We need a low-profile steering servo for 1/10 scale drift and touring cars. Club racers buy them from hobby dealers, and the dealers also do the repairs, so worn gears must be changeable at the counter with hand tools and no soldering. Plan on 3,000 a year. It should sell at about 130 euros, which leaves us about 50 for parts and assembly.

It runs from the receiver at 6.0 to 7.4 V through the usual three-way 2.54 mm servo plug, and a pulse of 1.0 to 2.0 ms means 45° to each side. At 7.4 V I want 0.8 N·m at stall, 0.2 N·m for as long as the driver holds it, 750°/s, and no more than 0.6° of play. Drivers have their own horns and servo savers, so the output needs the usual 25-tooth spline, 5.9 mm across, with an M3 thread. We also supply a horn with holes out to 20 mm. It must push 40 N there, and we rate it for a 1 kg payload.

It bolts to the standard 49 x 10 mm servo mount with 5 mm grommets. The two mounts stand 41.5 mm apart, each open in the middle for a lead. Keep the case under 30 mm high without the spline, and under 25 mm wide over everything but the horn and the lead. Mass is 43 g with the horn, lead not counted. Expect dust and carpet fluff but no water, -10 to 60 °C, and vibration of 0.04 g²/Hz. Leave a raised place on one long side for an eight-letter name, blank for now.

## Design

Heights h are measured from the outer face of the bottom cover toward the spline.

**Getting 0.8 N·m out of a flat case**

1. **Load cases.** 40 N at 20 mm is 0.8 N·m. Holding 1 kg there takes 9.81 × 0.02 = 0.2 N·m, which is the lasting load. I choose a coreless motor with 9 mN·m at stall and count on 60% efficiency from a greased train. The ratio must then be 0.8 / (0.009 × 0.6) = 148.

2. **A short motor, standing upright.** It is 17 mm across and 12.5 mm long. A 17 mm long motor is easier to buy, but it would lift the case from 26.5 to 31 mm, over the limit of 30. Laying the motor down also needs 17 mm of height, and a bevel pair as well. The price is a motor made to order.

3. **Four spur meshes on two pins.** The meshes are 12:52 twice at module 0.3, 12:36 at 0.4 and 12:32 at 0.5, which gives 150.2 to 1. Three meshes would have fewer parts. But in a case 25 mm wide with 1.2 mm walls, the last wheel can have at most 44 teeth. One of the other two then needs about 77 teeth and is 23.5 mm across, in 22.6 mm of room. With four meshes the case is 20.5 mm wide. The outer pin stands over the motor's axis, so the train folds back on itself and the case stays 40.5 mm long.

4. **Folding the train.** The first wheel lies lowest and reaches the motor pinion through a window in the tower that carries the outer pin. The second wheel is a hat that drops over this tower. Pinions are shifted outward by 0.4 modules, since 12 teeth would otherwise be undercut. The wheels are shifted inward by the same amount, so centre distances stay standard.

**Strength where the torque is, light metal where it isn't**

5. **Gear materials.** At stall the last mesh carries 0.8 N·m / 8 mm = 100 N on 2.55 mm of shared face. That puts about 1,400 MPa on the flanks, so the output gear is hardened stainless 420 and its pinion case-hardened 16MnCr5. The third wheel is 16MnCr5 too. The second wheel sees only 0.13 N·m / 7.8 mm = 17 N, so the first two wheels are aluminium 7075. That saves about 2.3 g (0.45 cm³ × 5 g/cm³).

6. **Pins held at both ends.** The third gear loads the centre pin with 100 N at 4.4 mm and 46 N at 6.9 mm above the deck. As a cantilever, the 2 mm pin would see about 950 MPa. With a brass bush in the top case it sees under 300 MPa.

7. **Output bearings.** A 6 × 10 × 3 sealed bearing sits in the top case. A 4 × 9 × 2.5 bearing sits inside the output gear, on a post of the deck, so it adds no height. Their centres are 6.75 mm apart. The lower one takes about 80 N from the mesh and 39 N from the overhung horn, 120 N in all, against a static rating of about 225 N.

**Three layers, one of them metal**

8. **Only the middle layer is aluminium.** It holds the pin seats within 0.02 mm and draws heat from the motor through a 17.05 mm bore. Nylon there would insulate the motor. Three milled layers would double the mass of the outer two and work against the cost aim. Top case and cover are therefore moulded in PA6-GF30.

9. **Stall heat.** Stall takes 2.8 A × 7.4 V = 20.7 W. After 1.5 s the controller cuts the current to 0.8 A, and the winding loss falls to (0.8 / 2.8)² = 8%, about 1.7 W. The output still gives 9 × 0.286 × 150.2 × 0.6 = 232 mN·m. On a fresh battery of 8.4 V stall would take 3.2 A, so the controller holds it to 2.8 A for the lead's 3 A contacts.

**Reading the angle without adding slop**

10. **Sensor on the output shaft.** The potentiometer sits under the output gear. Its shaft passes through the bearing post into a TPU sleeve that is tight on both sides. It turns 220°, and a steel peg meets two lugs on the deck at ±90°, before the sensor runs out.

11. **Backlash.** The last two meshes have 0.015 mm each, the second 0.025 mm and the first 0.06 mm. The first has the most because the motor has play in its bore. Worked through to the output, the teeth give 0.19°.

12. **Wiring.** One board lies beside the motor, with its parts toward the cover. A foam pad presses it against lips on the cover. The lead and the potentiometer are soldered to the board, against vibration. The motor has a plug, because its pressed pinion changes only with it, and a soldered motor would need an iron at the counter. Plug and socket stand 3.2 mm off the board, in 5.5 mm of room. The socket grips the plug on all four sides, and the wires leave above its wall. Vibration of 0.04 g²/Hz up to 2,000 Hz peaks at 3 × √(0.04 × 2,000) = 27 g. That pulls on the 0.1 g plug with 0.03 N, against 5 N for its latch. The potentiometer's wires have a slack loop, so the board can be soldered beside the case. The lead leaves through a rubber relief, which the cover squeezes by 0.4 mm.

**How the pieces are made**

- Middle case: milled from flat bar in two set-ups, anodised. Inside corners carry cutter radii.
- Top case, cover, horn, badge, sensor sleeve: injection moulded. Most nylon walls have 0.75° of draft.
- Gears: turned and hobbed. Steel pinions are reamed, case-hardened, pressed into their wheels and lapped to 2.015 mm.
- Output gear: hardened, then both bearing seats ground in one holding.
- Pin bushes: turned, knurled and reamed brass.
- Strain relief: moulded rubber. Pad: die-cut foam. Board: four layers.
- Bought: motor, potentiometer, bearings, dowel pins, washers, spring pin, screws, plugs.

**Assembly and repair**

1. Press the gear pairs, the motor pinion, the output gear's peg, sleeve and lower bearing, and the top case's bushes and upper bearing.
2. Push the outer pin into the deck. Slide the first gear in sideways and push the centre pin through it. Add the washers.
3. Screw in the motor and potentiometer with thread lock.
4. Fit the output, second and third gears. Grease them and lower the top case.
5. Solder the lead and potentiometer to the board, fit pad and board, then plug in the motor.
6. Seat the strain relief, fit the cover and drive four long screws through the cover and the middle case into the top case.
7. Stick on the badge. Run to neutral, fit the horn and lock its screw.

For repair, the horn and four screws come off and the top case lifts. Three gears lift out. The first slides out once its pin is drawn. For the motor pinion, take off the cover too, unplug the motor, undo its two screws and change both as one. The soldered joints stay as they are.

**Check against the brief**

- Stall torque 0.8 N·m and 40 N at 20 mm: to be tested; needs 60% efficiency, and about 70% is expected with grease.
- Lasting 0.2 N·m and 1 kg: to be tested for coil temperature at 60 °C.
- 750°/s: to be tested with the train greased and the horn free. The motor is wound for 21,000 rpm, and 21,000 rpm / 150.2 gives 839°/s with the motor running free. The train's drag may then take 89°/s, which is 9 × 89 / 839 = 0.95 mN·m at the motor. A winding for 18,800 rpm would give 751°/s and leave the drag only 1°/s.
- Play of 0.6°: estimated at 0.44° ± 0.07° with pins and bearings; to be tested.
- Plug, spline and 49 x 10 mount: met, with three ways at 2.54 mm, 25 teeth 5.9 mm across with an M3 thread, and 5 mm ear holes at 49 x 10 mm. Supply range and pulse: to be tested on the finished board.
- 41.5 mm between mounts: met, 40.5 mm, with the relief in the lead's opening.
- Height: met, 26.5 mm. Width: met, 22.0 mm over the badge.
- Mass of 43 g: missed, about 48 g. I keep steel in the last gears for their flanks. An aluminium third wheel would save only 1 g (0.2 cm³ × 5 g/cm³). Will the buyer take 48 g?
- Gear change without soldering: met; with hand tools: not yet shown. The four gears that the top case covers change singly, and the motor pinion changes with the motor, which has a plug. That hand tools can draw the centre pin isn't shown: m6 in H7 may be up to 0.008 mm tight, and the pull at that limit must be worked out before release.
- Raised place for the name: met, eight blank pads.
- Dust, temperature and vibration: to be tested. The seams have no gasket.
- Cost: not costed. Parts and assembly at 3,000 a year have yet to be added up against the 50 euros. Moulded outer layers, a single milled piece and catalogue bearings and pins serve it; the made-to-order motor works against it.

Weak spots: there is no slip clutch, so a crash reaches the teeth unless the car has a servo saver. Lapping is an extra step on every steel pinion. The case screws also hold the cover, so it comes loose in a gear change. The badge will not pass through a closed chassis opening 21.5 mm wide, and must then be stuck on after fitting.

**Still 5 g too heavy**

The model below doesn't reach 43 g. No servo is released before the buyer has accepted the mass.

design.py (build123d, millimetres) builds the pieces and their assembly, and ends with product, the parts list, where each made piece names the folder of its shop programs. Its other words: bodies: what moves as one, the first standing still; joins: how the copies of a body hold; joints: a tree, each at 0 in the pose drawn; stops: copies that meet at the end of a range; couples: gears, screws, belts and cables; cables: drawn only; order: each copy with the way it comes from, and how far; show: about six seconds of the product at work; stands: false if it is held, hung or bolted down; mounted: what a wall, door or bench holds; yearly: how many are made in a year; spec: the ratings, loads, sizes and flows of such a product; drives: what moves each axis; tools: tool points with their payload; tolerances: datums, sizes and fits that matter, by piece. Part 1 of 2:

FILE: design.py
"""Low-profile digital steering servo: coreless motor, four spur meshes, potentiometer and control board in a three-layer case."""

import math

from build123d import *


# Levels (_H) are heights above the outer face of the bottom cover. The servo lies upside down, and at() turns each piece over.

# Case
CASE_L, CASE_W, CASE_R = 40.5, 20.5, 1.5
WALL, DRAFT = 1.2, 0.75
SEAM_H, DECK_H, ROOF_H, CROWN_H = 5.6, 14.7, 26, 26.5
SCREW_X, SCREW_Y = 18, 8
SCREW_D, SCREW_L, SCREW_HEAD_D, SCREW_HEAD_T = 1.7, 20, 3.2, 1.4
SCREW_CLEAR_D = 1.9
REGISTER_PLAY, LIP_PLAY = 0.05, 0.1  # a side, for the top case and for the cover
ROOT_R = 0.3  # at the foot of moulded bosses

# Bottom cover
FLOOR_T, COVER_CHAMFER, COVER_FILLET = 1, 0.95, 0.6
NOTCH_R, NOTCH_DEPTH, NOTCH_SLOPE = 2.35, 1, 20
COUNTERBORE_D, SCREW_SEAT_H = 3.8, 1.6
COVER_BOSS_R, COVER_BOSS_H, COVER_POST_R = 2.8, 2.9, 1.9  # round the counterbore, and above it
LIP_T, LIP_L, LIP_X, NOTCH_DRAFT = 0.8, 0.8, (-1.2, 6, 13.2), 3

# Side badge: x at the start and the end of each pad, which is blank
BADGE_PADS = ((-14.2, -9.8), (-9.2, -6.8), (-6.2, -3), (-2.4, -1), (-0.2, 4.2), (4.8, 8.3), (8.9, 11.9), (12.5, 15.8))
BADGE_H, BADGE_W, BADGE_T, BADGE_BACK_T, BADGE_R, BADGE_BEVEL = 3.4, 4, 1.5, 0.5, 0.6, 0.35

# Top case
EAR_SPAN, EAR_W, EAR_R, EAR_H, EAR_T, EAR_BLEND_R = 54.5, 20, 2, 17, 2.5, 2
MOUNT_X, MOUNT_Y, MOUNT_D, MOUTH_W, MOUTH_R = 49, 10, 5, 3.7, 0.4  # standard servo mount, 49 x 10
GUSSET_L, GUSSET_RISE, GUSSET_T = 5, 2.5, 1.2
ROOF_R, CEILING_H, TOP_BOSS_R, ROOM_R = 1.3, 24.8, 2.1, 0.6
CROWN_D, PIN_CROWN_D = 13.6, 7
SEAT_H, BEARING_BOSS_D, BUSH_BOSS_D, SHAFT_HOLE_D = 22.7, 12.4, 6, 6.3
PILOT_D, PILOT_H, PILOT_LEAD_H = 1.35, 23, 17.2

# Gear train: module, teeth of the pinion, teeth of the wheel, face width of the wheel, and the backlash, which comes off the wheel's teeth
MODULE_1, PINION_1, WHEEL_1, FACE_1, BACKLASH_1 = 0.3, 12, 52, 0.9, 0.06  # takes up the play and the offset of the motor's bore
MODULE_2, PINION_2, WHEEL_2, FACE_2, BACKLASH_2 = 0.3, 12, 52, 1.3, 0.025
MODULE_3, PINION_3, WHEEL_3, FACE_3, BACKLASH_3 = 0.4, 12, 36, 1.6, 0.015
MODULE_4, PINION_4, WHEEL_4, FACE_4, BACKLASH_4 = 0.5, 12, 32, 2.7, 0.015
PRESSURE_ANGLE, SHIFT = 20, 0.4  # pinions are shifted out and wheels in
OUTPUT_X = CASE_L / 2 - 10
CENTRE_X = OUTPUT_X - MODULE_4 * (PINION_4 + WHEEL_4) / 2
MOTOR_X = CENTRE_X - MODULE_1 * (PINION_1 + WHEEL_1) / 2  # the outer pin stands on the same axis
WHEEL_1_H, WHEEL_2_H, WHEEL_3_H, WHEEL_4_H = 14.95, 16.2, 20.8, 17.7  # gears that overlap stay 0.35 or more apart
END_PLAY = 0.05  # at each end of each stack of gears
WASHER_BORE, WASHER_D, WASHER_T = 2.05, 3, 0.1  # a thrust washer in each stack, picked from 0.05 to 0.2 thick to leave 0.1 of end float
PINION_4_H, PINION_TOP_H = 17.85, 22.45
MOTOR_PINION_H, MOTOR_PINION_L, MOTOR_PINION_BORE = 14.6, 1.5, 1.485
BORE_1, BORE_2, BORE_3 = 3, 4, 5  # of the wheels
KNURL_PRESS, GROUND_PRESS = 0.05, 0.02  # what the pinions' shanks are over these: knurled in the aluminium wheels, ground in the steel one
HAT_D, HAT_BORE_D, HAT_WEB_H, HAT_TOP_H = 9.8, 8, 19.3, 20.4
EDGE, BORE_EDGE = 0.15, 0.1  # chamfers on small turned pieces, and at the mouths of the pinions
PIN_D, CENTRE_PIN_L, OUTER_PIN_L = 2, 14, 8
CENTRE_PIN_H, OUTER_PIN_H, PIN_PILOT_D = 10.6, 16.75, 1.7  # each pin stands on the step of its seat, and the longest that ISO 8734 allows stays under the roof
RUNNING_BORE, LAP_STOCK = 2.015, 0.01  # reamed this much under size; too small to grind, it is lapped to size within 0.003 after hardening and pressing
BUSH_D, BUSH_L, BUSH_H, BUSH_BORE, BUSH_PRESS = 4, 2.7, PINION_TOP_H + END_PLAY, 2.01, 0.1  # the bushes are knurled

# Output gear and its bearings
UPPER_BEARING, LOWER_BEARING = (6, 10, 3), (4, 9, 2.5)  # MR106-2RS and open 684: bore, outside, width
LOWER_BEARING_H, SLIP, UPPER_SEAT_D, LOWER_SEAT_D = 16.2, 0.01, 9.95, 8.995
SKIRT_D, SKIRT_H, RING_RELIEF_D, RING_RELIEF = 10.2, 16.3, 7.5, 0.3
SHOULDER_D, SHOULDER_H, NECK_D, NECK_H = 6.7, 22.55, 5.3, 26.7
SPLINE_D, SPLINE_H, SPLINE_TOP_H = 5.9, 27.4, 30.5  # 25-tooth servo spline with V serrations and an M3 thread
SPLINE_TEETH, SPLINE_ROOT_D, SPLINE_LAND, SPLINE_GROOVE = 25, 5.5, 0.14, 90  # the root that the finest hob reaches with V flanks
HORN_THREAD_D, HORN_THREAD_L, HORN_DRILL_D, HORN_DRILL_L = 3, 6, 2.5, 7.5
SLOT_W, SLOT_L, SLOT_H = 3, 4.2, 21
COUPLING_L, COUPLING_PRESS = 1.9, 0.1  # a sleeve of 55 Shore D, this tight in the slot and on the flats, turns the potentiometer without backlash
PEG_D, PEG_BORE, PEG_R, PEG_L, TRAVEL = 1.5, 0.9, 5.9, 4, 90
PEG_H = WHEEL_4_H + FACE_4 - PEG_L

# Middle case
REBATE_X0, REBATE_X1, REBATE_X2, REBATE_Y, TONGUE_Y, REBATE_H = -3.5, 15.7, 19.1, 9.2, 5.6, 7.5
POCKET_Y, POCKET_R, POCKET_H = 8.5, 1.6, 11.5
PIN_BOSS_D, PIN_BOSS_H, WELL_X, WELL_L, WELL_W = 3.6, 10.1, CENTRE_X - 0.75, 3.4, 8  # under the deck the centre pin's seat runs on beside the motor, and wraps three quarters of the pin
MOTOR_BORE_D, PINION_ROOM_D, PINION_ROOM_H = 17.05, 4.9, 16.35
TOWER_D, TOWER_H, WINDOW_X, WINDOW_T = 7.4, 19.1, MOTOR_X + 1.3, 1.5
POST_FOOT_D, POST_H, POST_BORE_D = 5.2, 18.6, 2.3
RIM_T, RIM_RISE, RIM_END_X, CUTTER_R = 0.8, 0.8, -9.5, 1.05
LUG_T, LUG_Y, LUG_H = 2, 5.3, 17.45
LEAD_IN = 0.3

# Motor and potentiometer
MOTOR_D, MOTOR_L, MOTOR_FACE_H, MOTOR_SHAFT_D, MOTOR_SHAFT_L = 17, 12.5, 13.8, 1.5, 2.3
MOTOR_CAP_D, MOTOR_CAP_T, MOTOR_NOSE_D, MOTOR_NOSE_L = 15.6, 1.9, 4, 0.6
MOTOR_HOLE_R, MOTOR_HOLE_DEPTH, MOTOR_SCREW_ANGLES, MOTOR_TAG_ANGLE, MOTOR_TAG_R = 5.5, 2.7, (120, 240), 30, 6.8
COIL_D, COIL_T, COIL_L, AIR_GAP = 14.8, 0.7, 7.2, 0.15
SMALL_SCREW_D, SMALL_SCREW_L, SMALL_HEAD_D, SMALL_HEAD_T, SMALL_CLEAR_D = 1.6, 3, 2.8, 0.8, 1.8
POT_W, POT_T, POT_R, POT_FACE_H, POT_PLAY = 11, 4.5, 1.6, 12.9, 0.1
POT_BUSH_D, POT_BUSH_L, POT_SHAFT_D, POT_SHAFT_H, POT_FLAT_H, POT_FLATS = 4, 0.8, 2, 20.7, 18.8, 1.3
POT_LUG_X, POT_LUG_W, POT_LUG_T, POT_TAG_H, POT_TAG_L, POT_TAG_PITCH = -7.2, 3.4, 0.8, 10.4, 0.8, 2.2

# Control board and its wire pads
BOARD_T, BOARD_PLAY, BOARD_MOTOR_R = 0.8, 0.15, 9
BOARD_H = 6.5  # the side that carries the parts; the pad presses it against the cover's lips, 0.2 off the ledges
LEAD_PAD_X, LEAD_PAD_PITCH, POT_PAD_X = 13.8, 2.2, 17.4
MOTOR_PLUG_X, MOTOR_PLUG_W, MOTOR_PLUG_L, MOTOR_PLUG_T, MOTOR_PLUG_PITCH = 6, 4.6, 4.2, 2.8, 1.7  # its wires leave toward the motor, over the socket's wall
MOTOR_PLUG_PRESS, MOTOR_SOCKET_WALL, MOTOR_SOCKET_FLOOR, MOTOR_SOCKET_DEPTH = 0.02, 0.8, 0.4, 1.4  # the socket is this tight on each side
PAD_W, PAD_T, PAD_R = 8, 1.6, 1  # squeezed to 1.1
SLACK_X, SLACK_Y, SLACK_H, SLACK_R, SLACK_PITCH = 5.5, 7.2, 9.4, 1.55, 0.6  # the bend in which the potentiometer's wires double back

# Horn, which comes with the servo and lies along the case at neutral
HORN_HUB_D, HORN_TIP_D, HORN_T, HORN_WEB_T = 9, 5, 2.5, 1.5
HORN_PRESS = 0.02  # its socket is this tight on each flank of the spline
HORN_HOLES, HORN_HOLE_D, HORN_CLEAR_D = (12, 16, 20), 2, 3.2
HORN_SCREW_L, HORN_SCREW_HEAD_D, HORN_SCREW_HEAD_T = 6, 5.6, 2.4
HORN_TOP_H = SPLINE_TOP_H + HORN_WEB_T
BASE_Z = HORN_TOP_H + HORN_SCREW_HEAD_T  # the bottom cover's face above the floor

# Lead, strain relief and plug
WIRE_D, MOTOR_WIRE_D, POT_WIRE_D = 1.5, 1, 0.5
RELIEF_W, RELIEF_T, RELIEF_R, RELIEF_L = 6.2, 3.2, 1, 5.4  # walls of 0.85 round the lead
RELIEF_NOTCH_T = 2.8  # squeezes the rubber round the lead by a quarter
LEAD_H = SEAM_H - RELIEF_NOTCH_T / 2
FLANGE_W, FLANGE_T, FLANGE_L, FLANGE_TAPER_L = 7.4, 4.4, 0.85, 0.6
# The loop of the lead: place of the middle wire, and the way across the three
LOOP = (((28.4, 0.9, 31.2), (-0.1, -1, 0.5)), ((28.7, 3.2, 33.6), (-0.55, -0.4, 0.75)), ((25.7, 6.4, 36.7), (-0.4, -0.35, 0.85)), ((19.2, 8.6, 39.5), (0, -0.4, 0.9)),
        ((12.7, 6.1, 41.5), (0.5, -0.45, 0.75)), ((9, 0.9, 43), (0.9, -0.25, 0.35)), ((7.7, -4.4, 42.5), (1, -0.05, 0)))
# The pigtail: x and y of the middle wire at each half turn
PIGTAIL = ((8.4, -7.4), (10.8, 1.2), (13.2, -6.7), (16.3, 0.3), (18.4, -7), (21.9, 0.2), (23.8, -7.7), (27.2, -1.1), (29, -9.1), (32.2, -2.4))
PIGTAIL_Z, PIGTAIL_R, PIGTAIL_PITCH = 38.9, 3.65, 1.75
TAIL = (((33.3, -6.4, 42.6), (1.1, 0.2, 0.2)), ((34.7, -10.8, 42.9), (1.05, 0.6, 0.7)))
PLUG = Location((37.4, -11.6, 40), (-147, 31, 133))
PLUG_W, PLUG_T, PLUG_L, PLUG_PITCH = 7.9, 2.7, 14, 2.54  # three-way servo plug, 2.54 mm pitch
CAVITY_W, CAVITY_L, CONTACT_Z, LATCH_Z, LATCH_L = 1.9, 13.2, 2, 7.6, 1.6
KEY_CHAMFER, RAMP_L, RAMP_DEPTH = 0.5, 4, 0.6  # the latches lie in a ramp across one face

UP = (Align.CENTER, Align.CENTER, Align.MIN)
DOWN = (Align.CENTER, Align.CENTER, Align.MAX)
SCREWS = [(sx * SCREW_X, sy * SCREW_Y) for sx in (-1, 1) for sy in (-1, 1)]
MOTOR_SCREWS = [(MOTOR_X + MOTOR_HOLE_R * math.cos(math.radians(a)), MOTOR_HOLE_R * math.sin(math.radians(a))) for a in MOTOR_SCREW_ANGLES]
PINION_2_H = DECK_H + END_PLAY  # lower ends of the pinions that run on the pins
PINION_3_H = TOWER_H + END_PLAY + WASHER_T
BOARD_BACK_H = BOARD_H + BOARD_T


def at(x=0, y=0, h=0, turn=0):
    """A place in the upturned servo."""
    return Location((0, 0, BASE_Z), (180, 0, 0)) * Location((x, y, h), (0, 0, turn))


def level(h):
    return Plane.XY.offset(h)


def polar(r, a):
    return r * math.cos(a), r * math.sin(a)


def tip_d(module, teeth, shift):
    return module * (teeth + 2 + 2 * shift)


def toothed(module, teeth, shift, backlash=0):
    """Outline of involute teeth, with a tooth on +x."""
    pressure, pitch = math.radians(PRESSURE_ANGLE), module * teeth / 2
    base, root, top = pitch * math.cos(pressure), pitch + module * (shift - 1.25), tip_d(module, teeth, shift) / 2
    foot = max(base, root + 0.4 * module)  # the involute starts here, above the root's fillet
    involute = lambda a: math.tan(a) - a
    half = lambda r: (module * (math.pi / 2 + 2 * shift * math.tan(pressure)) - backlash) / (2 * pitch) + involute(pressure) - involute(math.acos(base / r))
    flank = [foot + (top - foot) * (k / 4) ** 1.5 for k in range(5)]
    step, edges = 2 * math.pi / teeth, []
    blend = min(0.3 * module / root, 0.8 * (step / 2 - half(foot)))
    for a in (k * step for k in range(teeth)):
        for side in (-1, 1):
            edges.append(Edge.make_spline([Vector(polar(r, a + side * half(r))) for r in flank]))
            edges.append(Edge.make_three_point_arc(*[polar(root + (foot - root) * up, a + side * (half(foot) + blend * out)) for up, out in ((1, 0), (0.35, 0.3), (0, 1))]))
        edges.append(Edge.make_three_point_arc(polar(top, a - half(top)), polar(top, a), polar(top, a + half(top))))
        edges.append(Edge.make_three_point_arc(polar(root, a + half(foot) + blend), polar(root, a + step / 2), polar(root, a + step - half(foot) - blend)))
    return Face(Wire(edges))


def case_outline():
    with BuildSketch() as outline:
        RectangleRounded(CASE_L, CASE_W, CASE_R)
    return outline.sketch


def corners(r):
    """The four corners of the case, each rounded about its screw."""
    with BuildSketch() as outline:
        with GridLocations(2 * (SCREW_X + r), 2 * (SCREW_Y + r), 2, 2):
            RectangleRounded(4 * r, 4 * r, r)
    return outline.sketch


def room(boss_r, corner_r, inset=0):
    """Inside of a case shell, with a boss round each screw."""
    with BuildSketch() as outline:
        Rectangle(CASE_L - 2 * (WALL + inset), CASE_W - 2 * (WALL + inset))
        add(corners(boss_r + inset), mode=Mode.SUBTRACT)
        on_wall = lambda v: abs(v.X) > CASE_L / 2 - WALL - inset - 0.001 or abs(v.Y) > CASE_W / 2 - WALL - inset - 0.001
        fillet(outline.vertices().filter_by(on_wall), corner_r)
    return outline.sketch


def bay(half_width, inset=0):
    """The room of the electronics, which narrows between the screws at the lead end."""
    x0, x1, x2, y1, y2 = REBATE_X0 + inset, REBATE_X1 - inset, REBATE_X2 - inset, half_width - inset, TONGUE_Y - inset
    with BuildSketch() as outline:
        Polygon((x0, -y1), (x1, -y1), (x1, -y2), (x2, -y2), (x2, y2), (x1, y2), (x1, y1), (x0, y1), align=None)
        fillet(outline.vertices().filter_by(lambda v: abs(v.X - x1) > 0.01 or abs(v.Y) > y2 + 0.01), POCKET_R - inset)
        fillet(outline.vertices().filter_by(lambda v: abs(v.X - x1) < 0.01 and abs(v.Y) < y2 + 0.01), CUTTER_R + inset)
    return outline.sketch


def drafted(outline, h0, h1, angle):
    """An outline at level h0, extruded to h1; a positive angle narrows it."""
    neutral = Plane((0, 0, h0), z_dir=(0, 0, h1 - h0))
    prisms = [Solid.extrude(level(h0) * face, (0, 0, h1 - h0)) for face in outline.faces()]
    return [prism.draft(prism.faces().filter_by(Plane.XY, reverse=True), neutral, angle) for prism in prisms]


def section(points):
    """Half section of a round piece, as (diameter, z)."""
    with BuildSketch(Plane.XZ) as outline:
        with BuildLine():
            Polyline(*[(d / 2, z) for d, z in points], close=True)
        make_face()
    return outline.sketch


def lead_notch():
    """The notch in the cover's end wall that takes the strain relief."""
    with BuildSketch() as notch:
        with Locations((CASE_L / 2, 0)):
            Rectangle(4 * WALL, RELIEF_W + 0.1)
    return drafted(notch.sketch, SEAM_H, SEAM_H - RELIEF_NOTCH_T, NOTCH_DRAFT)


def make_bottom_cover():
    with BuildPart() as cover:
        add(drafted(case_outline(), SEAM_H, 0, DRAFT))
        chamfer(cover.edges().group_by(Axis.Z)[0], COVER_CHAMFER)
        add(drafted(corners(NOTCH_R), NOTCH_DEPTH, 0, -NOTCH_SLOPE), mode=Mode.SUBTRACT)
        add(drafted(room(COVER_BOSS_R, COVER_FILLET + 0.2), SEAM_H, FLOOR_T, DRAFT), mode=Mode.SUBTRACT)
        floor = cover.faces().filter_by(Plane.XY).sort_by(SortBy.AREA)[-2:].sort_by(Axis.Z)[-1]
        fillet(floor.edges(), COVER_FILLET)
        add(drafted(room(COVER_POST_R, COVER_FILLET), SEAM_H, COVER_BOSS_H, DRAFT), mode=Mode.SUBTRACT)
        # six ribs end in lips, which locate the cover and carry the board
        lip_y = REBATE_Y - LIP_PLAY - LIP_T
        lips = [(x, s * (lip_y + LIP_T * 0.75)) for x in LIP_X for s in (-1, 1)]
        with BuildSketch(mode=Mode.PRIVATE) as feet:
            with Locations(*lips):
                Rectangle(LIP_L, LIP_T * 1.5)
        add(drafted(feet.sketch, SEAM_H, FLOOR_T, -DRAFT))
        with BuildSketch(level(SEAM_H)):
            add(feet.sketch)
            add(bay(REBATE_Y, LIP_PLAY), mode=Mode.INTERSECT)
        extrude(amount=BOARD_H - SEAM_H)
        add(lead_notch(), mode=Mode.SUBTRACT)
        with Locations(*SCREWS):
            Cylinder(COUNTERBORE_D / 2, SCREW_SEAT_H, align=UP, mode=Mode.SUBTRACT)
            Cone(SCREW_CLEAR_D / 2 - 0.03, SCREW_CLEAR_D / 2 + 0.03, SEAM_H, align=UP, mode=Mode.SUBTRACT)
    return cover.part


def make_side_badge():
    x0, x1 = BADGE_PADS[0][0], BADGE_PADS[-1][1]
    with BuildPart() as badge:
        with BuildSketch():
            with Locations(((x0 + x1) / 2, 0)):
                RectangleRounded(x1 - x0, BADGE_W, BADGE_R)
        extrude(amount=BADGE_BACK_T)
        with BuildSketch(level(BADGE_BACK_T)):
            for start, end in BADGE_PADS:
                with Locations(((start + end) / 2, 0)):
                    RectangleRounded(end - start, BADGE_W, BADGE_R)
        extrude(amount=BADGE_T - BADGE_BACK_T)
        chamfer(badge.edges().group_by(Axis.Z)[-1], BADGE_BEVEL)
    return badge.part


def deck_rims():
    """The two rims on the deck that locate the top case."""
    inset = REGISTER_PLAY + RIM_T
    with BuildSketch() as inside:
        Rectangle(CASE_L - 2 * (WALL + inset), CASE_W - 2 * (WALL + inset))
        with Locations(*SCREWS):
            Circle(TOP_BOSS_R + inset, mode=Mode.SUBTRACT)
        fillet(inside.vertices(), CUTTER_R)
    with BuildSketch() as rims:
        add(room(TOP_BOSS_R, ROOM_R, REGISTER_PLAY))
        add(inside.sketch, mode=Mode.SUBTRACT)
        with Locations((RIM_END_X, 0)):
            Rectangle(OUTPUT_X - PEG_D / 2 - LUG_T - RIM_END_X, CASE_W, align=(Align.MIN, Align.CENTER), mode=Mode.SUBTRACT)
    return rims.sketch


def stop_lugs():
    """The two lugs that the peg meets, a quarter turn to each side of neutral."""
    length = CASE_W / 2 - WALL - REGISTER_PLAY - LUG_Y
    with BuildSketch() as lugs:
        with Locations(*[(OUTPUT_X - PEG_D / 2 - LUG_T / 2, s * (LUG_Y + length / 2)) for s in (-1, 1)]):
            Rectangle(LUG_T, length)
    return lugs.sketch


def deck_relief():
    """Rims and lugs as one outline, with the cutter's radius where they meet."""
    x, y = OUTPUT_X - PEG_D / 2, CASE_W / 2 - WALL - REGISTER_PLAY - RIM_T
    with BuildSketch() as relief:
        add(deck_rims())
        add(stop_lugs())
        fillet(relief.vertices().filter_by(lambda v: abs(v.X - x) < 0.01 and abs(abs(v.Y) - y) < 0.01), CUTTER_R)
    return relief.sketch


def motor_well():
    """The relief between the motor and the centre pin, where the wall would be a foil."""
    with BuildSketch() as well:
        with Locations((WELL_X - WELL_L / 2, 0)):
            RectangleRounded(WELL_L, WELL_W, POCKET_R)
    return well.sketch


def pot_seat():
    with BuildSketch() as seat:
        with Locations((OUTPUT_X, 0)):
            RectangleRounded(POT_W + POT_PLAY, POT_W + POT_PLAY, POT_R)
    return seat.sketch


def make_middle_case():
    post_r = (LOWER_BEARING[0] - SLIP) / 2
    with BuildPart() as case:
        extrude(level(SEAM_H) * case_outline(), amount=DECK_H - SEAM_H)
        chamfer(case.edges().filter_by(Plane.XY), EDGE)
        # gear deck: rims, stop lugs, the tower of the outer pin and the post of the lower bearing
        extrude(level(DECK_H) * deck_relief(), amount=RIM_RISE, dir=(0, 0, 1))
        extrude(level(DECK_H) * stop_lugs(), amount=LUG_H - DECK_H)
        with Locations((MOTOR_X, 0, DECK_H)):
            Cylinder(TOWER_D / 2, TOWER_H - DECK_H, align=UP)
        with Locations((OUTPUT_X, 0, DECK_H)):
            Cylinder(POST_FOOT_D / 2, LOWER_BEARING_H - DECK_H, align=UP)
            Cylinder(post_r, POST_H - LEAD_IN - DECK_H, align=UP)
        with Locations((OUTPUT_X, 0, POST_H - LEAD_IN)):
            Cone(post_r, post_r - LEAD_IN, LEAD_IN, align=UP)
        with Locations((WINDOW_X, 0, DECK_H)):
            Box(TOWER_D / 2, TOWER_D, WINDOW_T, align=(Align.MIN, Align.CENTER, Align.MIN), mode=Mode.SUBTRACT)
        # rooms of the board, the potentiometer and the motor
        extrude(level(SEAM_H) * bay(REBATE_Y), amount=REBATE_H - SEAM_H, mode=Mode.SUBTRACT)
        extrude(level(SEAM_H) * bay(POCKET_Y), amount=POCKET_H - SEAM_H, mode=Mode.SUBTRACT)
        with Locations((CENTRE_X, 0, PIN_BOSS_H)):
            Cylinder(PIN_BOSS_D / 2, POCKET_H - PIN_BOSS_H, align=UP)
        extrude(level(PIN_BOSS_H) * motor_well(), amount=MOTOR_FACE_H - PIN_BOSS_H, mode=Mode.SUBTRACT)
        extrude(level(POCKET_H) * pot_seat(), amount=POT_FACE_H + POT_PLAY - POCKET_H, mode=Mode.SUBTRACT)
        with Locations((MOTOR_X, 0, SEAM_H)):
            Cylinder(MOTOR_BORE_D / 2, MOTOR_FACE_H - SEAM_H, align=UP, mode=Mode.SUBTRACT)
            Cone(MOTOR_BORE_D / 2 + LEAD_IN, MOTOR_BORE_D / 2, LEAD_IN, align=UP, mode=Mode.SUBTRACT)
            Cylinder(PINION_ROOM_D / 2, PINION_ROOM_H - SEAM_H, align=UP, mode=Mode.SUBTRACT)
        with Locations((OUTPUT_X, 0, SEAM_H)):
            Cylinder((POT_BUSH_D + POT_PLAY) / 2, POT_FACE_H + POT_BUSH_L + 2 * POT_PLAY - SEAM_H, align=UP, mode=Mode.SUBTRACT)
        # holes
        for x, mouth_h, step_h in ((CENTRE_X, DECK_H, CENTRE_PIN_H), (MOTOR_X, TOWER_H, OUTER_PIN_H)):
            with Locations((x, 0, mouth_h)):
                Cylinder(PIN_D / 2, mouth_h - step_h, align=DOWN, mode=Mode.SUBTRACT)
                Cone(PIN_D / 2, PIN_D / 2 + BORE_EDGE, BORE_EDGE, align=DOWN, mode=Mode.SUBTRACT)
        for places, d in (([(CENTRE_X, 0), (MOTOR_X, 0)], PIN_PILOT_D), ([(OUTPUT_X, 0)], POST_BORE_D), ([(OUTPUT_X + POT_LUG_X, 0)], SMALL_SCREW_D), (MOTOR_SCREWS, SMALL_CLEAR_D), (SCREWS, SCREW_CLEAR_D)):
            with Locations(*places):
                Cylinder(d / 2, TOWER_H, align=UP, mode=Mode.SUBTRACT)
    return case.part


def top_case_outside():
    with BuildPart() as body:
        add(drafted(case_outline(), EAR_H + EAR_T, ROOF_H, DRAFT))
        fillet(body.edges().group_by(Axis.Z)[-1], ROOF_R)
        extrude(level(DECK_H) * case_outline(), amount=EAR_H - DECK_H)
        with BuildSketch(level(ROOF_H)) as crown:
            with Locations((OUTPUT_X, 0)):
                Circle(CROWN_D / 2)
            with Locations(((OUTPUT_X + CENTRE_X) / 2, 0)):
                SlotCenterToCenter(OUTPUT_X - CENTRE_X, PIN_CROWN_D)
            fillet(crown.vertices().filter_by(lambda v: CENTRE_X + 1 < v.X < OUTPUT_X), ROOF_R * 2)
        extrude(amount=CROWN_H - ROOF_H)
        chamfer(body.edges().group_by(Axis.Z)[-1], LEAD_IN)
        with BuildSketch(level(EAR_H)) as ears:
            RectangleRounded(EAR_SPAN, EAR_W, EAR_R)
            add(case_outline())
            fillet(ears.vertices().filter_by(lambda v: abs(abs(v.Y) - EAR_W / 2) < 0.01 and abs(v.X) < CASE_L / 2), EAR_BLEND_R)
            with GridLocations(MOUNT_X, MOUNT_Y, 2, 2):
                Circle(MOUNT_D / 2, mode=Mode.SUBTRACT)
            with GridLocations(EAR_SPAN, MOUNT_Y, 2, 2):
                Rectangle(EAR_SPAN - MOUNT_X, MOUTH_W, mode=Mode.SUBTRACT)
            fillet(ears.vertices().filter_by(lambda v: abs(abs(abs(v.Y) - MOUNT_Y / 2) - MOUTH_W / 2) < 0.01), MOUTH_R)
        extrude(amount=EAR_T)
        with BuildSketch(Plane.XZ):
            foot, x = EAR_H + EAR_T, CASE_L / 2 - WALL / 2
            Polygon((-x - GUSSET_L, foot), (x + GUSSET_L, foot), (x, foot + GUSSET_RISE), (-x, foot + GUSSET_RISE), align=None)
        extrude(amount=GUSSET_T / 2, both=True)
    return body.part


def make_top_case():
    bearing_d, bearing_t = UPPER_SEAT_D, UPPER_BEARING[2]
    with BuildPart() as case:
        add(top_case_outside())
        add(drafted(room(TOP_BOSS_R, ROOM_R), DECK_H, CEILING_H, DRAFT), mode=Mode.SUBTRACT)
        fillet(case.faces().filter_by(Plane.XY).filter_by_position(Axis.Z, CEILING_H - 0.01, CEILING_H + 0.01).edges(), ROOM_R - 0.2)
        chamfer(case.faces().sort_by(Axis.Z)[0].inner_wires()[0].edges(), EDGE)
        with Locations((OUTPUT_X, 0, SEAT_H)):
            Cone(BEARING_BOSS_D / 2, BEARING_BOSS_D / 2 + 0.05, CEILING_H - SEAT_H, align=UP)
            Cylinder(bearing_d / 2, bearing_t, align=UP, mode=Mode.SUBTRACT)
            Cone(bearing_d / 2 + LEAD_IN, bearing_d / 2, LEAD_IN, align=UP, mode=Mode.SUBTRACT)
            Cylinder(sum(UPPER_BEARING[:2]) / 4, bearing_t + 0.1, align=UP, mode=Mode.SUBTRACT)  # clears the inner ring
            Cylinder(SHAFT_HOLE_D / 2, CROWN_H - SEAT_H, align=UP, mode=Mode.SUBTRACT)
        with Locations((CENTRE_X, 0, SEAT_H), (MOTOR_X, 0, SEAT_H)):
            Cone(BUSH_BOSS_D / 2, BUSH_BOSS_D / 2 + 0.05, CEILING_H - SEAT_H, align=UP)
            Cylinder(BUSH_D / 2, BUSH_H + BUSH_L - SEAT_H, align=UP, mode=Mode.SUBTRACT)
        ceiling = case.faces().filter_by(Plane.XY).filter_by_position(Axis.Z, CEILING_H - 0.01, CEILING_H + 0.01).sort_by(SortBy.AREA)[-1]
        fillet([edge for foot in ceiling.inner_wires() for edge in foot.edges()], ROOT_R)
        with Locations(*[(x, y, DECK_H) for x, y in SCREWS]):
            Cylinder(SCREW_CLEAR_D / 2, PILOT_LEAD_H - DECK_H, align=UP, mode=Mode.SUBTRACT)
            Cylinder(PILOT_D / 2, PILOT_H - DECK_H, align=UP, mode=Mode.SUBTRACT)
    return case.part


def make_motor_pinion():
    with BuildPart() as pinion:
        extrude(toothed(MODULE_1, PINION_1, SHIFT), amount=MOTOR_PINION_L, dir=(0, 0, 1))
        Cylinder(MOTOR_PINION_BORE / 2, MOTOR_PINION_L, align=UP, mode=Mode.SUBTRACT)
        Cone(MOTOR_PINION_BORE / 2 + EDGE, MOTOR_PINION_BORE / 2, EDGE, align=UP, mode=Mode.SUBTRACT)
    return pinion.part


def shanked_pinion(module, teeth, face, shank_d, shank_l):
    """Teeth from z = 0, and above them the shank that is pressed into a wheel."""
    with BuildPart() as pinion:
        extrude(toothed(module, teeth, SHIFT), amount=face, dir=(0, 0, 1))
        with Locations((0, 0, face)):
            Cylinder(shank_d / 2, shank_l, align=UP)
        chamfer(pinion.edges().group_by(Axis.Z)[-1], EDGE)
        Cylinder(RUNNING_BORE / 2, face + shank_l, align=UP, mode=Mode.SUBTRACT)
        chamfer(pinion.edges().filter_by(GeomType.CIRCLE).filter_by(lambda e: abs(e.radius - RUNNING_BORE / 2) < 0.001), BORE_EDGE)
    return pinion.part


# module, teeth, face, shank diameter, shank length
FIRST_PINION = (MODULE_2, PINION_2, PINION_4_H - WASHER_T - WHEEL_1_H - FACE_1, BORE_1 + KNURL_PRESS, WHEEL_1_H + FACE_1 - PINION_2_H)
SECOND_PINION = (MODULE_3, PINION_3, PINION_TOP_H - HAT_TOP_H, BORE_2 + KNURL_PRESS, HAT_TOP_H - PINION_3_H)
THIRD_PINION = (MODULE_4, PINION_4, WHEEL_3_H - PINION_4_H, BORE_3 + GROUND_PRESS, PINION_TOP_H - WHEEL_3_H)


def make_first_pinion():
    return shanked_pinion(*FIRST_PINION)


def make_second_pinion():
    return shanked_pinion(*SECOND_PINION)


def make_third_pinion():
    return shanked_pinion(*THIRD_PINION)


def plain_wheel(module, teeth, backlash, face, bore, mouths):
    with BuildPart() as wheel:
        extrude(toothed(module, teeth, -SHIFT, backlash), amount=face, dir=(0, 0, 1))
        Cylinder(bore / 2, face, align=UP, mode=Mode.SUBTRACT)
        chamfer(wheel.edges().filter_by(GeomType.CIRCLE).filter_by(lambda e: abs(e.radius - bore / 2) < 0.001).sort_by(Axis.Z)[-mouths:], EDGE)
    return wheel.part


def make_first_wheel():
    return plain_wheel(MODULE_1, WHEEL_1, BACKLASH_1, FACE_1, BORE_1, mouths=1)


def make_third_wheel():
    return plain_wheel(MODULE_3, WHEEL_3, BACKLASH_3, FACE_3, BORE_3, mouths=2)


def make_second_wheel():
    height = HAT_TOP_H - WHEEL_2_H
    with BuildPart() as wheel:
        extrude(toothed(MODULE_2, WHEEL_2, -SHIFT, BACKLASH_2), amount=FACE_2, dir=(0, 0, 1))
        Cylinder(HAT_D / 2, height, align=UP)
        Cylinder(HAT_BORE_D / 2, HAT_WEB_H - WHEEL_2_H, align=UP, mode=Mode.SUBTRACT)
        Cylinder(BORE_2 / 2, height, align=UP, mode=Mode.SUBTRACT)
        chamfer(wheel.edges().group_by(Axis.Z)[-1], EDGE)
    return wheel.part


def spline(press=0):
    """V serrations, with a groove on +x; press makes the socket, which is tight on both flanks and clear of the roots."""
    tip, root, step = SPLINE_D / 2, SPLINE_ROOT_D / 2 + 2 * press, 2 * math.pi / SPLINE_TEETH
    lean = math.radians(SPLINE_GROOVE / 2) - step / 2
    half = lambda r: (SPLINE_LAND / 2 + (tip - r) * math.tan(lean) - press / math.cos(lean)) / r
    points = [polar(r, (k + 0.5) * step + side * half(r)) for k in range(SPLINE_TEETH) for r, side in ((root, -1), (tip, -1), (tip, 1), (root, 1))]
    return Face(Wire.make_polygon(points))


def make_output_gear():
    """Its origin lies on the axis, at level 0 of the case."""
    seat_d, recess_d, recess_h, face_h = UPPER_BEARING[0] - SLIP, LOWER_SEAT_D, LOWER_BEARING_H + LOWER_BEARING[2], WHEEL_4_H + FACE_4
    with BuildPart() as gear:
        extrude(level(WHEEL_4_H) * toothed(MODULE_4, WHEEL_4, -SHIFT, BACKLASH_4), amount=FACE_4, dir=(0, 0, 1))
        revolve(section([(0, SKIRT_H), (SKIRT_D, SKIRT_H), (SKIRT_D, face_h), (SHOULDER_D, face_h), (SHOULDER_D, SHOULDER_H), (seat_d, SHOULDER_H), (seat_d, NECK_H - LEAD_IN),
                         (seat_d - 2 * LEAD_IN, NECK_H), (NECK_D, NECK_H), (NECK_D, SPLINE_H), (0, SPLINE_H)]), Axis.Z)
        extrude(level(SPLINE_H) * spline(), amount=SPLINE_TOP_H - SPLINE_H, dir=(0, 0, 1))
        # seat of the lower bearing, and the slot of the sensor coupling
        revolve(section([(0, SKIRT_H), (recess_d + 2 * EDGE, SKIRT_H), (recess_d, SKIRT_H + EDGE), (recess_d, recess_h), (RING_RELIEF_D, recess_h),
                         (RING_RELIEF_D, recess_h + RING_RELIEF), (0, recess_h + RING_RELIEF)]), Axis.Z, mode=Mode.SUBTRACT)
        with BuildSketch(level(recess_h)):
            SlotOverall(SLOT_L, SLOT_W)
        extrude(amount=SLOT_H - recess_h, mode=Mode.SUBTRACT)
        with Locations((PEG_R, 0, WHEEL_4_H)):
            Cylinder(PEG_D / 2, FACE_4, align=UP, mode=Mode.SUBTRACT)
        with Locations((0, 0, SPLINE_TOP_H)):
            Cylinder(HORN_THREAD_D / 2, HORN_THREAD_L, align=DOWN, mode=Mode.SUBTRACT)
            Cylinder(HORN_DRILL_D / 2, HORN_DRILL_L, align=DOWN, mode=Mode.SUBTRACT)
    return gear.part


def make_sensor_coupling():
    """The potentiometer's shaft enters at z = 0."""
    with BuildPart() as coupling:
        with BuildSketch():
            SlotOverall(SLOT_L + COUPLING_PRESS, SLOT_W + COUPLING_PRESS)
        extrude(amount=COUPLING_L)
        chamfer(coupling.edges().group_by(Axis.Z)[-1], LEAD_IN)
        with BuildSketch():
            Circle(POT_SHAFT_D / 2 + EDGE)
            Rectangle(SLOT_L, POT_FLATS - COUPLING_PRESS, mode=Mode.INTERSECT)
        extrude(amount=COUPLING_L, mode=Mode.SUBTRACT)
        chamfer(coupling.faces().sort_by(Axis.Z)[0].inner_wires()[0].edges(), EDGE)
    return coupling.part


def make_pin_bush():
    with BuildPart() as bush:
        Cylinder((BUSH_D + BUSH_PRESS) / 2, BUSH_L, align=UP)
        chamfer(bush.edges().filter_by(GeomType.CIRCLE), LEAD_IN)
        Cylinder(BUSH_BORE / 2, BUSH_L, align=UP, mode=Mode.SUBTRACT)
        chamfer(bush.edges().filter_by(GeomType.CIRCLE).group_by(SortBy.RADIUS)[0], EDGE)
    return bush.part


def horn_outline():
    with BuildSketch() as outline:
        reach, hub, tip = HORN_HOLES[-1], HORN_HUB_D / 2, HORN_TIP_D / 2
        lean = math.asin((hub - tip) / reach)
        across, back = math.cos(lean), math.sin(lean)
        with BuildLine():
            ThreePointArc((-hub * back, -hub * across), (hub, 0), (-hub * back, hub * across))
            ThreePointArc((-reach - tip * back, tip * across), (-reach - tip, 0), (-reach - tip * back, -tip * across))
            for s in (-1, 1):
                Line((-hub * back, s * hub * across), (-reach - tip * back, s * tip * across))
        make_face()
    return outline.sketch


def make_horn():
    """z = 0 is the face that bears on the end of the spline."""
    with BuildPart() as horn:
        add(drafted(horn_outline(), HORN_WEB_T - HORN_T, HORN_WEB_T, DRAFT))
        with Locations((0, 0, HORN_WEB_T - HORN_T)):
            Cone(HORN_HUB_D / 2 - 0.3, HORN_HUB_D / 2 - 0.25, SPLINE_TOP_H - SPLINE_H + HORN_WEB_T - HORN_T, align=DOWN)
        fillet(horn.faces().filter_by(Plane.XY).sort_by(Axis.Z)[1].inner_wires()[0].edges(), ROOT_R - 0.1)
        extrude(spline(HORN_PRESS), amount=SPLINE_TOP_H - SPLINE_H, dir=(0, 0, -1), mode=Mode.SUBTRACT)
        with Locations((0, 0, SPLINE_H - SPLINE_TOP_H)):
            Cone(SPLINE_D / 2 + 0.1, SPLINE_D / 2 - 0.4, 0.5, align=UP, mode=Mode.SUBTRACT)
        Hole(HORN_CLEAR_D / 2)
        with Locations(*[(-r, 0) for r in HORN_HOLES]):
            Hole(HORN_HOLE_D / 2)
    return horn.part


def lead_way():
    """The way of the three wires through the strain relief, square to x."""
    with BuildSketch(Plane.YZ) as way:
        SlotOverall(3 * WIRE_D, WIRE_D)
    return way.sketch


def make_strain_relief():
    """x = 0 is the case's end face."""
    with BuildPart() as relief:
        with BuildSketch(Plane.YZ.offset(-WALL)):
            RectangleRounded(RELIEF_W, RELIEF_T, RELIEF_R)
        extrude(amount=WALL + RELIEF_L)
        for x in (-WALL - FLANGE_L, 0):
            with BuildSketch(Plane.YZ.offset(x)):
                RectangleRounded(FLANGE_W, FLANGE_T, RELIEF_R)
            extrude(amount=FLANGE_L)
        for x, w, t in ((FLANGE_L, FLANGE_W, FLANGE_T), (FLANGE_L + FLANGE_TAPER_L, RELIEF_W, RELIEF_T)):
            with BuildSketch(Plane.YZ.offset(x)):
                RectangleRounded(w, t, RELIEF_R)
        loft()
        extrude(lead_way(), amount=RELIEF_L, both=True, mode=Mode.SUBTRACT)
    return relief.part


def board_outline():
    with BuildSketch() as outline:
        add(bay(REBATE_Y, BOARD_PLAY))
        with Locations((MOTOR_X, 0)):
            Circle(BOARD_MOTOR_R, mode=Mode.SUBTRACT)
    return outline.sketch


def make_control_board():
    with BuildPart() as board:
        extrude(board_outline(), amount=BOARD_T, dir=(0, 0, 1))
    return board.part


def make_insulating_pad():
    with BuildPart() as pad:
        with BuildSketch():
            RectangleRounded(PAD_W, PAD_W, PAD_R)
        extrude(amount=PAD_T)
    return pad.part


# Bought parts


def make_motor_can():
    """z = 0 is the front face."""
    front, back, bore = -MOTOR_HOLE_DEPTH - 0.3, -MOTOR_L + MOTOR_CAP_T, MOTOR_SHAFT_D + 0.04
    cup = front - COIL_L
    with BuildPart() as can:
        revolve(section([(bore, MOTOR_NOSE_L), (MOTOR_NOSE_D, MOTOR_NOSE_L), (MOTOR_NOSE_D, 0), (MOTOR_D - 2 * LEAD_IN, 0), (MOTOR_D, -LEAD_IN), (MOTOR_D, back), (MOTOR_CAP_D, back),
                         (MOTOR_CAP_D, -MOTOR_L), (0, -MOTOR_L), (0, cup - AIR_GAP), (COIL_D + 2 * AIR_GAP, cup - AIR_GAP), (COIL_D + 2 * AIR_GAP, front + AIR_GAP),
                         (COIL_D - 2 * (COIL_T + AIR_GAP), front + AIR_GAP), (COIL_D - 2 * (COIL_T + AIR_GAP), cup + COIL_T + AIR_GAP), (bore, cup + COIL_T + AIR_GAP)]), Axis.Z)
        with PolarLocations(MOTOR_HOLE_R, 6):
            Cylinder(SMALL_SCREW_D / 2, MOTOR_HOLE_DEPTH, align=DOWN, mode=Mode.SUBTRACT)
        # the solder tags lie in two notches of the end cap
        with Locations((0, 0, -MOTOR_L)):
            with PolarLocations(MOTOR_TAG_R, 2, -MOTOR_TAG_ANGLE, 2 * MOTOR_TAG_ANGLE, endpoint=True):
                Box(2, 2, MOTOR_CAP_T, align=(Align.MIN, Align.CENTER, Align.MIN), mode=Mode.SUBTRACT)
    return can.part


def make_motor_rotor():
    front = -MOTOR_HOLE_DEPTH - 0.3
    cup = front - COIL_L
    with BuildPart() as rotor:
        revolve(section([(0, MOTOR_SHAFT_L), (MOTOR_SHAFT_D - 0.2, MOTOR_SHAFT_L), (MOTOR_SHAFT_D, MOTOR_SHAFT_L - 0.1), (MOTOR_SHAFT_D, cup + COIL_T), (COIL_D - 2 * COIL_T, cup + COIL_T),
                         (COIL_D - 2 * COIL_T, front), (COIL_D, front), (COIL_D, cup), (0, cup)]), Axis.Z)
    return rotor.part


def make_potentiometer():
    """z = 0 is the front face."""
    with BuildPart() as pot:
        with BuildSketch():
            RectangleRounded(POT_W, POT_W, POT_R)
        extrude(amount=-POT_T)
        Cylinder(POT_BUSH_D / 2, POT_BUSH_L, align=UP)
        with BuildSketch(level(POCKET_H - POT_FACE_H)):
            with Locations((POT_LUG_X / 2, 0)):
                SlotCenterToCenter(-POT_LUG_X, POT_LUG_W)
            with Locations((POT_LUG_X, 0)):
                Circle(SMALL_CLEAR_D / 2, mode=Mode.SUBTRACT)
        extrude(amount=-POT_LUG_T)
        with Locations(*[(k * POT_TAG_PITCH, -POT_W / 2, POT_TAG_H - POT_FACE_H) for k in (-1, 0, 1)]):
            Box(0.9, 2 * POT_TAG_L, 0.3)
        with Locations((0, 0, 1 - POT_T)):
            Cylinder(POT_SHAFT_D / 2 + 0.02, POT_T + POT_BUSH_L, align=UP, mode=Mode.SUBTRACT)
    return pot.part


def make_potentiometer_shaft():
    top = POT_SHAFT_H - POT_FACE_H
    with BuildPart() as shaft:
        with Locations((0, 0, 1 - POT_T)):
            Cylinder(POT_SHAFT_D / 2, top + POT_T - 1, align=UP)
        with Locations(*[(0, s * (POT_FLATS + POT_SHAFT_D) / 2, POT_FLAT_H - POT_FACE_H) for s in (-1, 1)]):
            Box(POT_SHAFT_D, POT_SHAFT_D, top, align=UP, mode=Mode.SUBTRACT)
        chamfer(shaft.edges().group_by(Axis.Z)[-1], 0.2)
    return shaft.part


def inner_ring(bore, outside, width):
    with BuildPart() as ring:
        Cylinder((bore + 0.3 * (outside - bore)) / 2, width, align=UP)
        Hole(bore / 2)
    return ring.part


def outer_ring(bore, outside, width):
    """With the balls and their cage."""
    inside, race = bore + 0.3 * (outside - bore) + 0.06, outside - 0.28 * (outside - bore)
    with BuildPart() as ring:
        revolve(section([(inside, 0.2), (race, 0.2), (race, 0), (outside, 0), (outside, width), (race, width), (race, width - 0.2), (inside, width - 0.2)]), Axis.Z)
    return ring.part


def dowel_pin(length):
    with BuildPart() as pin:
        revolve(section([(0, 0), (PIN_D - 0.2, 0), (PIN_D, 0.35), (PIN_D, length - 0.15), (PIN_D - 0.3, length), (0, length)]), Axis.Z)
    return pin.part


def make_stop_peg():
    """A slotted spring pin, with its slot toward the rim of the gear."""
    with BuildPart() as peg:
        Cylinder(PEG_D / 2, PEG_L, align=UP)
        chamfer(peg.edges().filter_by(GeomType.CIRCLE), EDGE)
        Hole(PEG_BORE / 2)
        Box(PEG_D, EDGE, PEG_L, align=(Align.MIN, Align.CENTER, Align.MIN), mode=Mode.SUBTRACT)
    return peg.part


def make_thrust_washer():
    with BuildPart() as washer:
        Cylinder(WASHER_D / 2, WASHER_T, align=UP)
        Hole(WASHER_BORE / 2)
    return washer.part

def pan_screw(d, length, head_d, head_t):
    with BuildPart() as screw:
        Cylinder(head_d / 2, head_t, align=UP)
        fillet(screw.edges().group_by(Axis.Z)[-1], 0.5 * head_t)
        Cylinder(d / 2, length, align=DOWN)
        chamfer(screw.edges().group_by(Axis.Z)[0], 0.12 * d)
        # cross recess
        for plane in (Plane.XZ, Plane.YZ):
            with BuildSketch(plane):
                Polygon((-0.33 * head_d, head_t), (-0.1 * head_d, 0.2 * head_t), (0.1 * head_d, 0.2 * head_t), (0.33 * head_d, head_t), align=None)
            extrude(amount=0.08 * head_d, both=True, mode=Mode.SUBTRACT)
        with Locations((0, 0, head_t)):
            Cone(0.05 * head_d, 0.2 * head_d, 0.8 * head_t, align=DOWN, mode=Mode.SUBTRACT)
    return screw.part


def make_plug_housing():
    """The wires enter at z = 0."""
    with BuildPart() as plug:
        Box(PLUG_W, PLUG_T, PLUG_L, align=UP)
        chamfer(plug.edges().filter_by(Axis.Z).group_by(Axis.Y)[0], KEY_CHAMFER)  # keys the plug
        with GridLocations(PLUG_PITCH, 0, 3, 1):
            Box(CAVITY_W, CAVITY_W, CAVITY_L, align=UP, mode=Mode.SUBTRACT)
            Box(1, 1, PLUG_L, align=UP, mode=Mode.SUBTRACT)
            with Locations((0, PLUG_T / 2, LATCH_Z)):
                Box(CAVITY_W, PLUG_T / 2, LATCH_L, align=UP, mode=Mode.SUBTRACT)
        with BuildSketch(Plane.YZ):
            face, end = PLUG_T / 2, LATCH_Z + LATCH_L
            Polygon((face, end - RAMP_L), (face, end), (face - RAMP_DEPTH, end), align=None)
        extrude(amount=PLUG_W / 2, both=True, mode=Mode.SUBTRACT)
    return plug.part


def make_plug_contact():
    with BuildPart() as contact:
        with Locations((0, 0, CONTACT_Z)):
            Cylinder(CAVITY_W / 2 - 0.05, LATCH_Z - CONTACT_Z, align=UP)
        with Locations((0, 0, LATCH_Z)):
            Box(CAVITY_W, CAVITY_W, CAVITY_L - LATCH_Z, align=UP)
        with Locations((0, CAVITY_W / 2, LATCH_Z)):
            Box(0.8, 0.5, LATCH_L / 2, align=UP)  # lance
        with Locations((0, 0, CAVITY_L)):
            Box(0.64, 0.64, CAVITY_L - LATCH_Z - 0.6, align=DOWN, mode=Mode.SUBTRACT)
    return contact.part


def make_motor_socket():
    """z = 0 is the board's face, and x = 0 the end of the plug that the wires enter."""
    with BuildPart() as socket:
        with Locations((MOTOR_PLUG_L / 2, 0, 0)):
            Box(MOTOR_PLUG_L + 2 * MOTOR_SOCKET_WALL, MOTOR_PLUG_W + 2 * MOTOR_SOCKET_WALL, MOTOR_SOCKET_FLOOR + MOTOR_SOCKET_DEPTH, align=UP)
        with Locations((MOTOR_PLUG_L / 2, 0, MOTOR_SOCKET_FLOOR)):
            Box(MOTOR_PLUG_L - 2 * MOTOR_PLUG_PRESS, MOTOR_PLUG_W - 2 * MOTOR_PLUG_PRESS, MOTOR_SOCKET_DEPTH, align=UP, mode=Mode.SUBTRACT)
    return socket.part


def make_motor_plug():
    """The wires enter at x = 0."""
    with BuildPart() as plug:
        Box(MOTOR_PLUG_L, MOTOR_PLUG_W, MOTOR_PLUG_T, align=(Align.MIN, Align.CENTER, Align.MIN))
    return plug.part


def point(x, y, h):
    return Vector(x, y, BASE_Z - h)


def cable(d, finish, points, first, last):
    """A wire on the case through these points, which leaves and arrives in the directions given."""
    ways = [Vector(first)] + [(c - b).normalized() + (b - a).normalized() for a, b, c in zip(points, points[1:], points[2:])] + [Vector(last)]
    return {"d": d, "finish": finish, "through": [["case", [round(v, 2) for v in p], [round(v, 3) for v in w.normalized()]] for p, w in zip(points, ways)]}


def lead_wire(k):
    """One of the lead's wires (k = 1 signal, 0 supply, -1 ground), from its pad to its contact."""
    points = [point(LEAD_PAD_X, -k * LEAD_PAD_PITCH, BOARD_H)]
    points += [point(CASE_L / 2 + x, -k * WIRE_D, LEAD_H) for x in (-WALL - FLANGE_L - 0.5, -WALL - FLANGE_L, RELIEF_L, RELIEF_L + 0.5)]
    points += [Vector(p) + Vector(across).normalized() * k * WIRE_D for p, across in LOOP]
    for n, ((x0, y0), (x1, y1)) in enumerate(zip(PIGTAIL, PIGTAIL[1:])):
        for a in (0, 45, 90, 135):
            along, rise = (1 - math.cos(math.radians(a))) / 2, math.sin(math.radians(a)) * (1 if n % 2 else -1)
            points.append(Vector(x0 + (x1 - x0) * a / 180 + k * PIGTAIL_PITCH, y0 + (y1 - y0) * along, PIGTAIL_Z + PIGTAIL_R * rise))
    points.append(Vector(PIGTAIL[-1][0] + k * PIGTAIL_PITCH, PIGTAIL[-1][1], PIGTAIL_Z))
    points += [Vector(p) + Vector(across) * k * WIRE_D for p, across in TAIL]
    points += [(PLUG * Pos(-k * PLUG_PITCH, 0, z)).position for z in (-1, 0, CONTACT_Z)]
    return cable(WIRE_D, "black plastic", points, (0.6, 0, 0.8), Plane(PLUG).z_dir)


def motor_wire(side):
    out = Vector(math.cos(math.radians(MOTOR_TAG_ANGLE)), side * math.sin(math.radians(MOTOR_TAG_ANGLE)))
    tag = point(MOTOR_X, 0, MOTOR_FACE_H - MOTOR_L + MOTOR_CAP_T / 2)
    end = point(MOTOR_PLUG_X, side * MOTOR_PLUG_PITCH / 2, BOARD_H - MOTOR_SOCKET_FLOOR - (MOTOR_SOCKET_DEPTH + MOTOR_PLUG_T) / 2)
    points = [tag + out * MOTOR_TAG_R, tag + out * (MOTOR_D / 2), end]
    wire = cable(MOTOR_WIRE_D, "red plastic" if side > 0 else "black plastic", points, out, (1, 0, 0))
    wire["through"][1][2] = wire["through"][0][2]
    return wire


def pot_wire(k):
    """From its tag along the side of the bay and back to its pad, long enough for the board to lie beside the case."""
    tag_x, y, pad_y = OUTPUT_X + k * POT_TAG_PITCH, SLACK_Y + k * SLACK_PITCH, k * POT_TAG_PITCH
    low_h, high_h = SLACK_H - SLACK_R, SLACK_H + SLACK_R
    points = [point(tag_x, POT_W / 2 + POT_TAG_L, POT_TAG_H), point(tag_x - SLACK_R, y, high_h)]
    points += [point(SLACK_X - SLACK_R * math.sin(a), y, SLACK_H + SLACK_R * math.cos(a)) for a in (n * math.pi / 4 for n in range(5))]
    points += [point(x + k * SLACK_PITCH * slant, side + k * SLACK_PITCH * (1 - slant / 2), low_h) for x, side, slant in ((OUTPUT_X, SLACK_Y, 0), (12.4, SLACK_Y - 0.3, 0.3), (15, 4.4, 0.8))]
    points += [point(POT_PAD_X - 0.5, pad_y + 1, low_h), point(POT_PAD_X, pad_y, BOARD_BACK_H)]
    return cable(POT_WIRE_D, ("red plastic", "white plastic", "blue plastic")[k + 1], points, (-0.5, 1, -0.3), (0.3, -0.6, 1))


if __name__ == "__main__":
    case_screw = pan_screw(SCREW_D, SCREW_L, SCREW_HEAD_D, SCREW_HEAD_T)
    small_screw = pan_screw(SMALL_SCREW_D, SMALL_SCREW_L, SMALL_HEAD_D, SMALL_HEAD_T)
    bush, washer, contact = make_pin_bush(), make_thrust_washer(), make_plug_contact()
    over = Rot(180, 0, 0)
    assembly = Compound(children=[
        at() * make_middle_case(),  # Middle case-1
        at() * make_top_case(),  # Top case-1
        at() * make_bottom_cover(),  # Bottom cover-1
        at(0, -CASE_W / 2, BADGE_H) * Rot(90, 0, 0) * make_side_badge(),  # Side badge-1
        *[at(x, y, SCREW_SEAT_H, 45) * over * case_screw for x, y in SCREWS],  # Case screw
        at(MOTOR_X, 0, MOTOR_FACE_H) * make_motor_can(),  # Motor can-1
        at(MOTOR_X, 0, MOTOR_FACE_H) * make_motor_rotor(),  # Motor rotor-1
        *[at(x, y, DECK_H) * small_screw for x, y in MOTOR_SCREWS],  # Inner screw, thread lock
        at(OUTPUT_X + POT_LUG_X, 0, POCKET_H - POT_LUG_T) * over * small_screw,  # Inner screw, thread lock
        at(MOTOR_X, 0, MOTOR_PINION_H) * make_motor_pinion(),  # Motor pinion-1
        at(CENTRE_X, 0, WHEEL_1_H, 180 / WHEEL_1) * make_first_wheel(),  # First wheel-1
        at(CENTRE_X, 0, PINION_4_H - WASHER_T) * over * make_first_pinion(),  # First pinion-1
        at(MOTOR_X, 0, WHEEL_2_H, 180 / WHEEL_2) * make_second_wheel(),  # Second wheel-1
        at(MOTOR_X, 0, PINION_TOP_H) * over * make_second_pinion(),  # Second pinion-1
        at(CENTRE_X, 0, WHEEL_3_H, 180 / WHEEL_3) * make_third_wheel(),  # Third wheel-1
        at(CENTRE_X, 0, PINION_4_H, 180 / PINION_4) * make_third_pinion(),  # Third pinion-1
        at(OUTPUT_X) * make_output_gear(),  # Output gear-1
        at(OUTPUT_X, 0, SLOT_H - COUPLING_L) * make_sensor_coupling(),  # Sensor coupling-1
        at(OUTPUT_X + PEG_R, 0, PEG_H) * make_stop_peg(),  # Stop peg-1
        at(CENTRE_X, 0, CENTRE_PIN_H) * dowel_pin(CENTRE_PIN_L),  # Centre pin-1
        at(MOTOR_X, 0, OUTER_PIN_H) * dowel_pin(OUTER_PIN_L),  # Outer pin-1
        *[at(x, 0, h - WASHER_T) * washer for x, h in ((CENTRE_X, PINION_4_H), (MOTOR_X, PINION_3_H))],  # Thrust washer
        *[at(x, 0, BUSH_H) * bush for x in (CENTRE_X, MOTOR_X)],  # Pin bush
        at(OUTPUT_X, 0, SEAT_H) * inner_ring(*UPPER_BEARING),  # Upper bearing inner ring-1
        at(OUTPUT_X, 0, SEAT_H) * outer_ring(*UPPER_BEARING),  # Upper bearing outer ring-1
        at(OUTPUT_X, 0, LOWER_BEARING_H) * inner_ring(*LOWER_BEARING),  # Lower bearing inner ring-1
        at(OUTPUT_X, 0, LOWER_BEARING_H) * outer_ring(*LOWER_BEARING),  # Lower bearing outer ring-1
        at(OUTPUT_X, 0, POT_FACE_H) * make_potentiometer(),  # Potentiometer-1
        at(OUTPUT_X, 0, POT_FACE_H) * make_potentiometer_shaft(),  # Potentiometer shaft-1
        at(OUTPUT_X, 0, POT_FACE_H - POT_T - PAD_T) * make_insulating_pad(),  # Insulating pad-1
        at(0, 0, BOARD_BACK_H) * over * make_control_board(),  # Control board-1
        at(MOTOR_PLUG_X, 0, BOARD_H) * over * make_motor_socket(),  # Motor socket-1
        at(MOTOR_PLUG_X, 0, BOARD_H - MOTOR_SOCKET_FLOOR) * over * make_motor_plug(),  # Motor plug-1
        at(CASE_L / 2, 0, LEAD_H) * make_strain_relief(),  # Strain relief-1
        PLUG * make_plug_housing(),  # Plug housing-1
        *[PLUG * Pos(k * PLUG_PITCH, 0, 0) * contact for k in (-1, 0, 1)],  # Plug contact
        at(OUTPUT_X, 0, SPLINE_TOP_H) * make_horn(),  # Horn-1
        at(OUTPUT_X, 0, HORN_TOP_H) * pan_screw(HORN_THREAD_D, HORN_SCREW_L, HORN_SCREW_HEAD_D, HORN_SCREW_HEAD_T),  # Horn screw, thread lock-1
    ])

MOTOR = "coreless DC motor 17 x 12.5, shaft 1.5, 7.4 V, 21000 rpm, stall 9 mN m at 2.8 A, with suppressor and wires"
POT = "servo potentiometer 11 mm, 5k linear, 220 deg, shaft 2 with flats 1.3"
PLUG_NAME = "servo plug, 3-way, 2.54 mm pitch, keyed, gold-plated crimp contacts 3 A"
BOARD_PLUG = "board plug and socket, 2-way, 1.7 mm pitch, top mating, 3 A, latch holds 5 N"
UPPER, LOWER = "ball bearing MR106-2RS, stainless, rubber seals, 6 x 10 x 3", "ball bearing 684, open, 4 x 9 x 2.5"
NYLON = {"material": "PA6-GF30", "finish": "#1c1c1e plastic"}
GEAR_STEEL = {"material": "case-hardening steel 16MnCr5", "finish": "steel"}  # case-hardened to 58 HRC
GEAR_ALLOY = {"material": "aluminium 7075-T6", "finish": "aluminium"}
BRASS = {"material": "brass C360", "finish": "brass"}
HARD_PIN = {"material": "hardened steel, 60 HRC", "finish": "ground steel"}
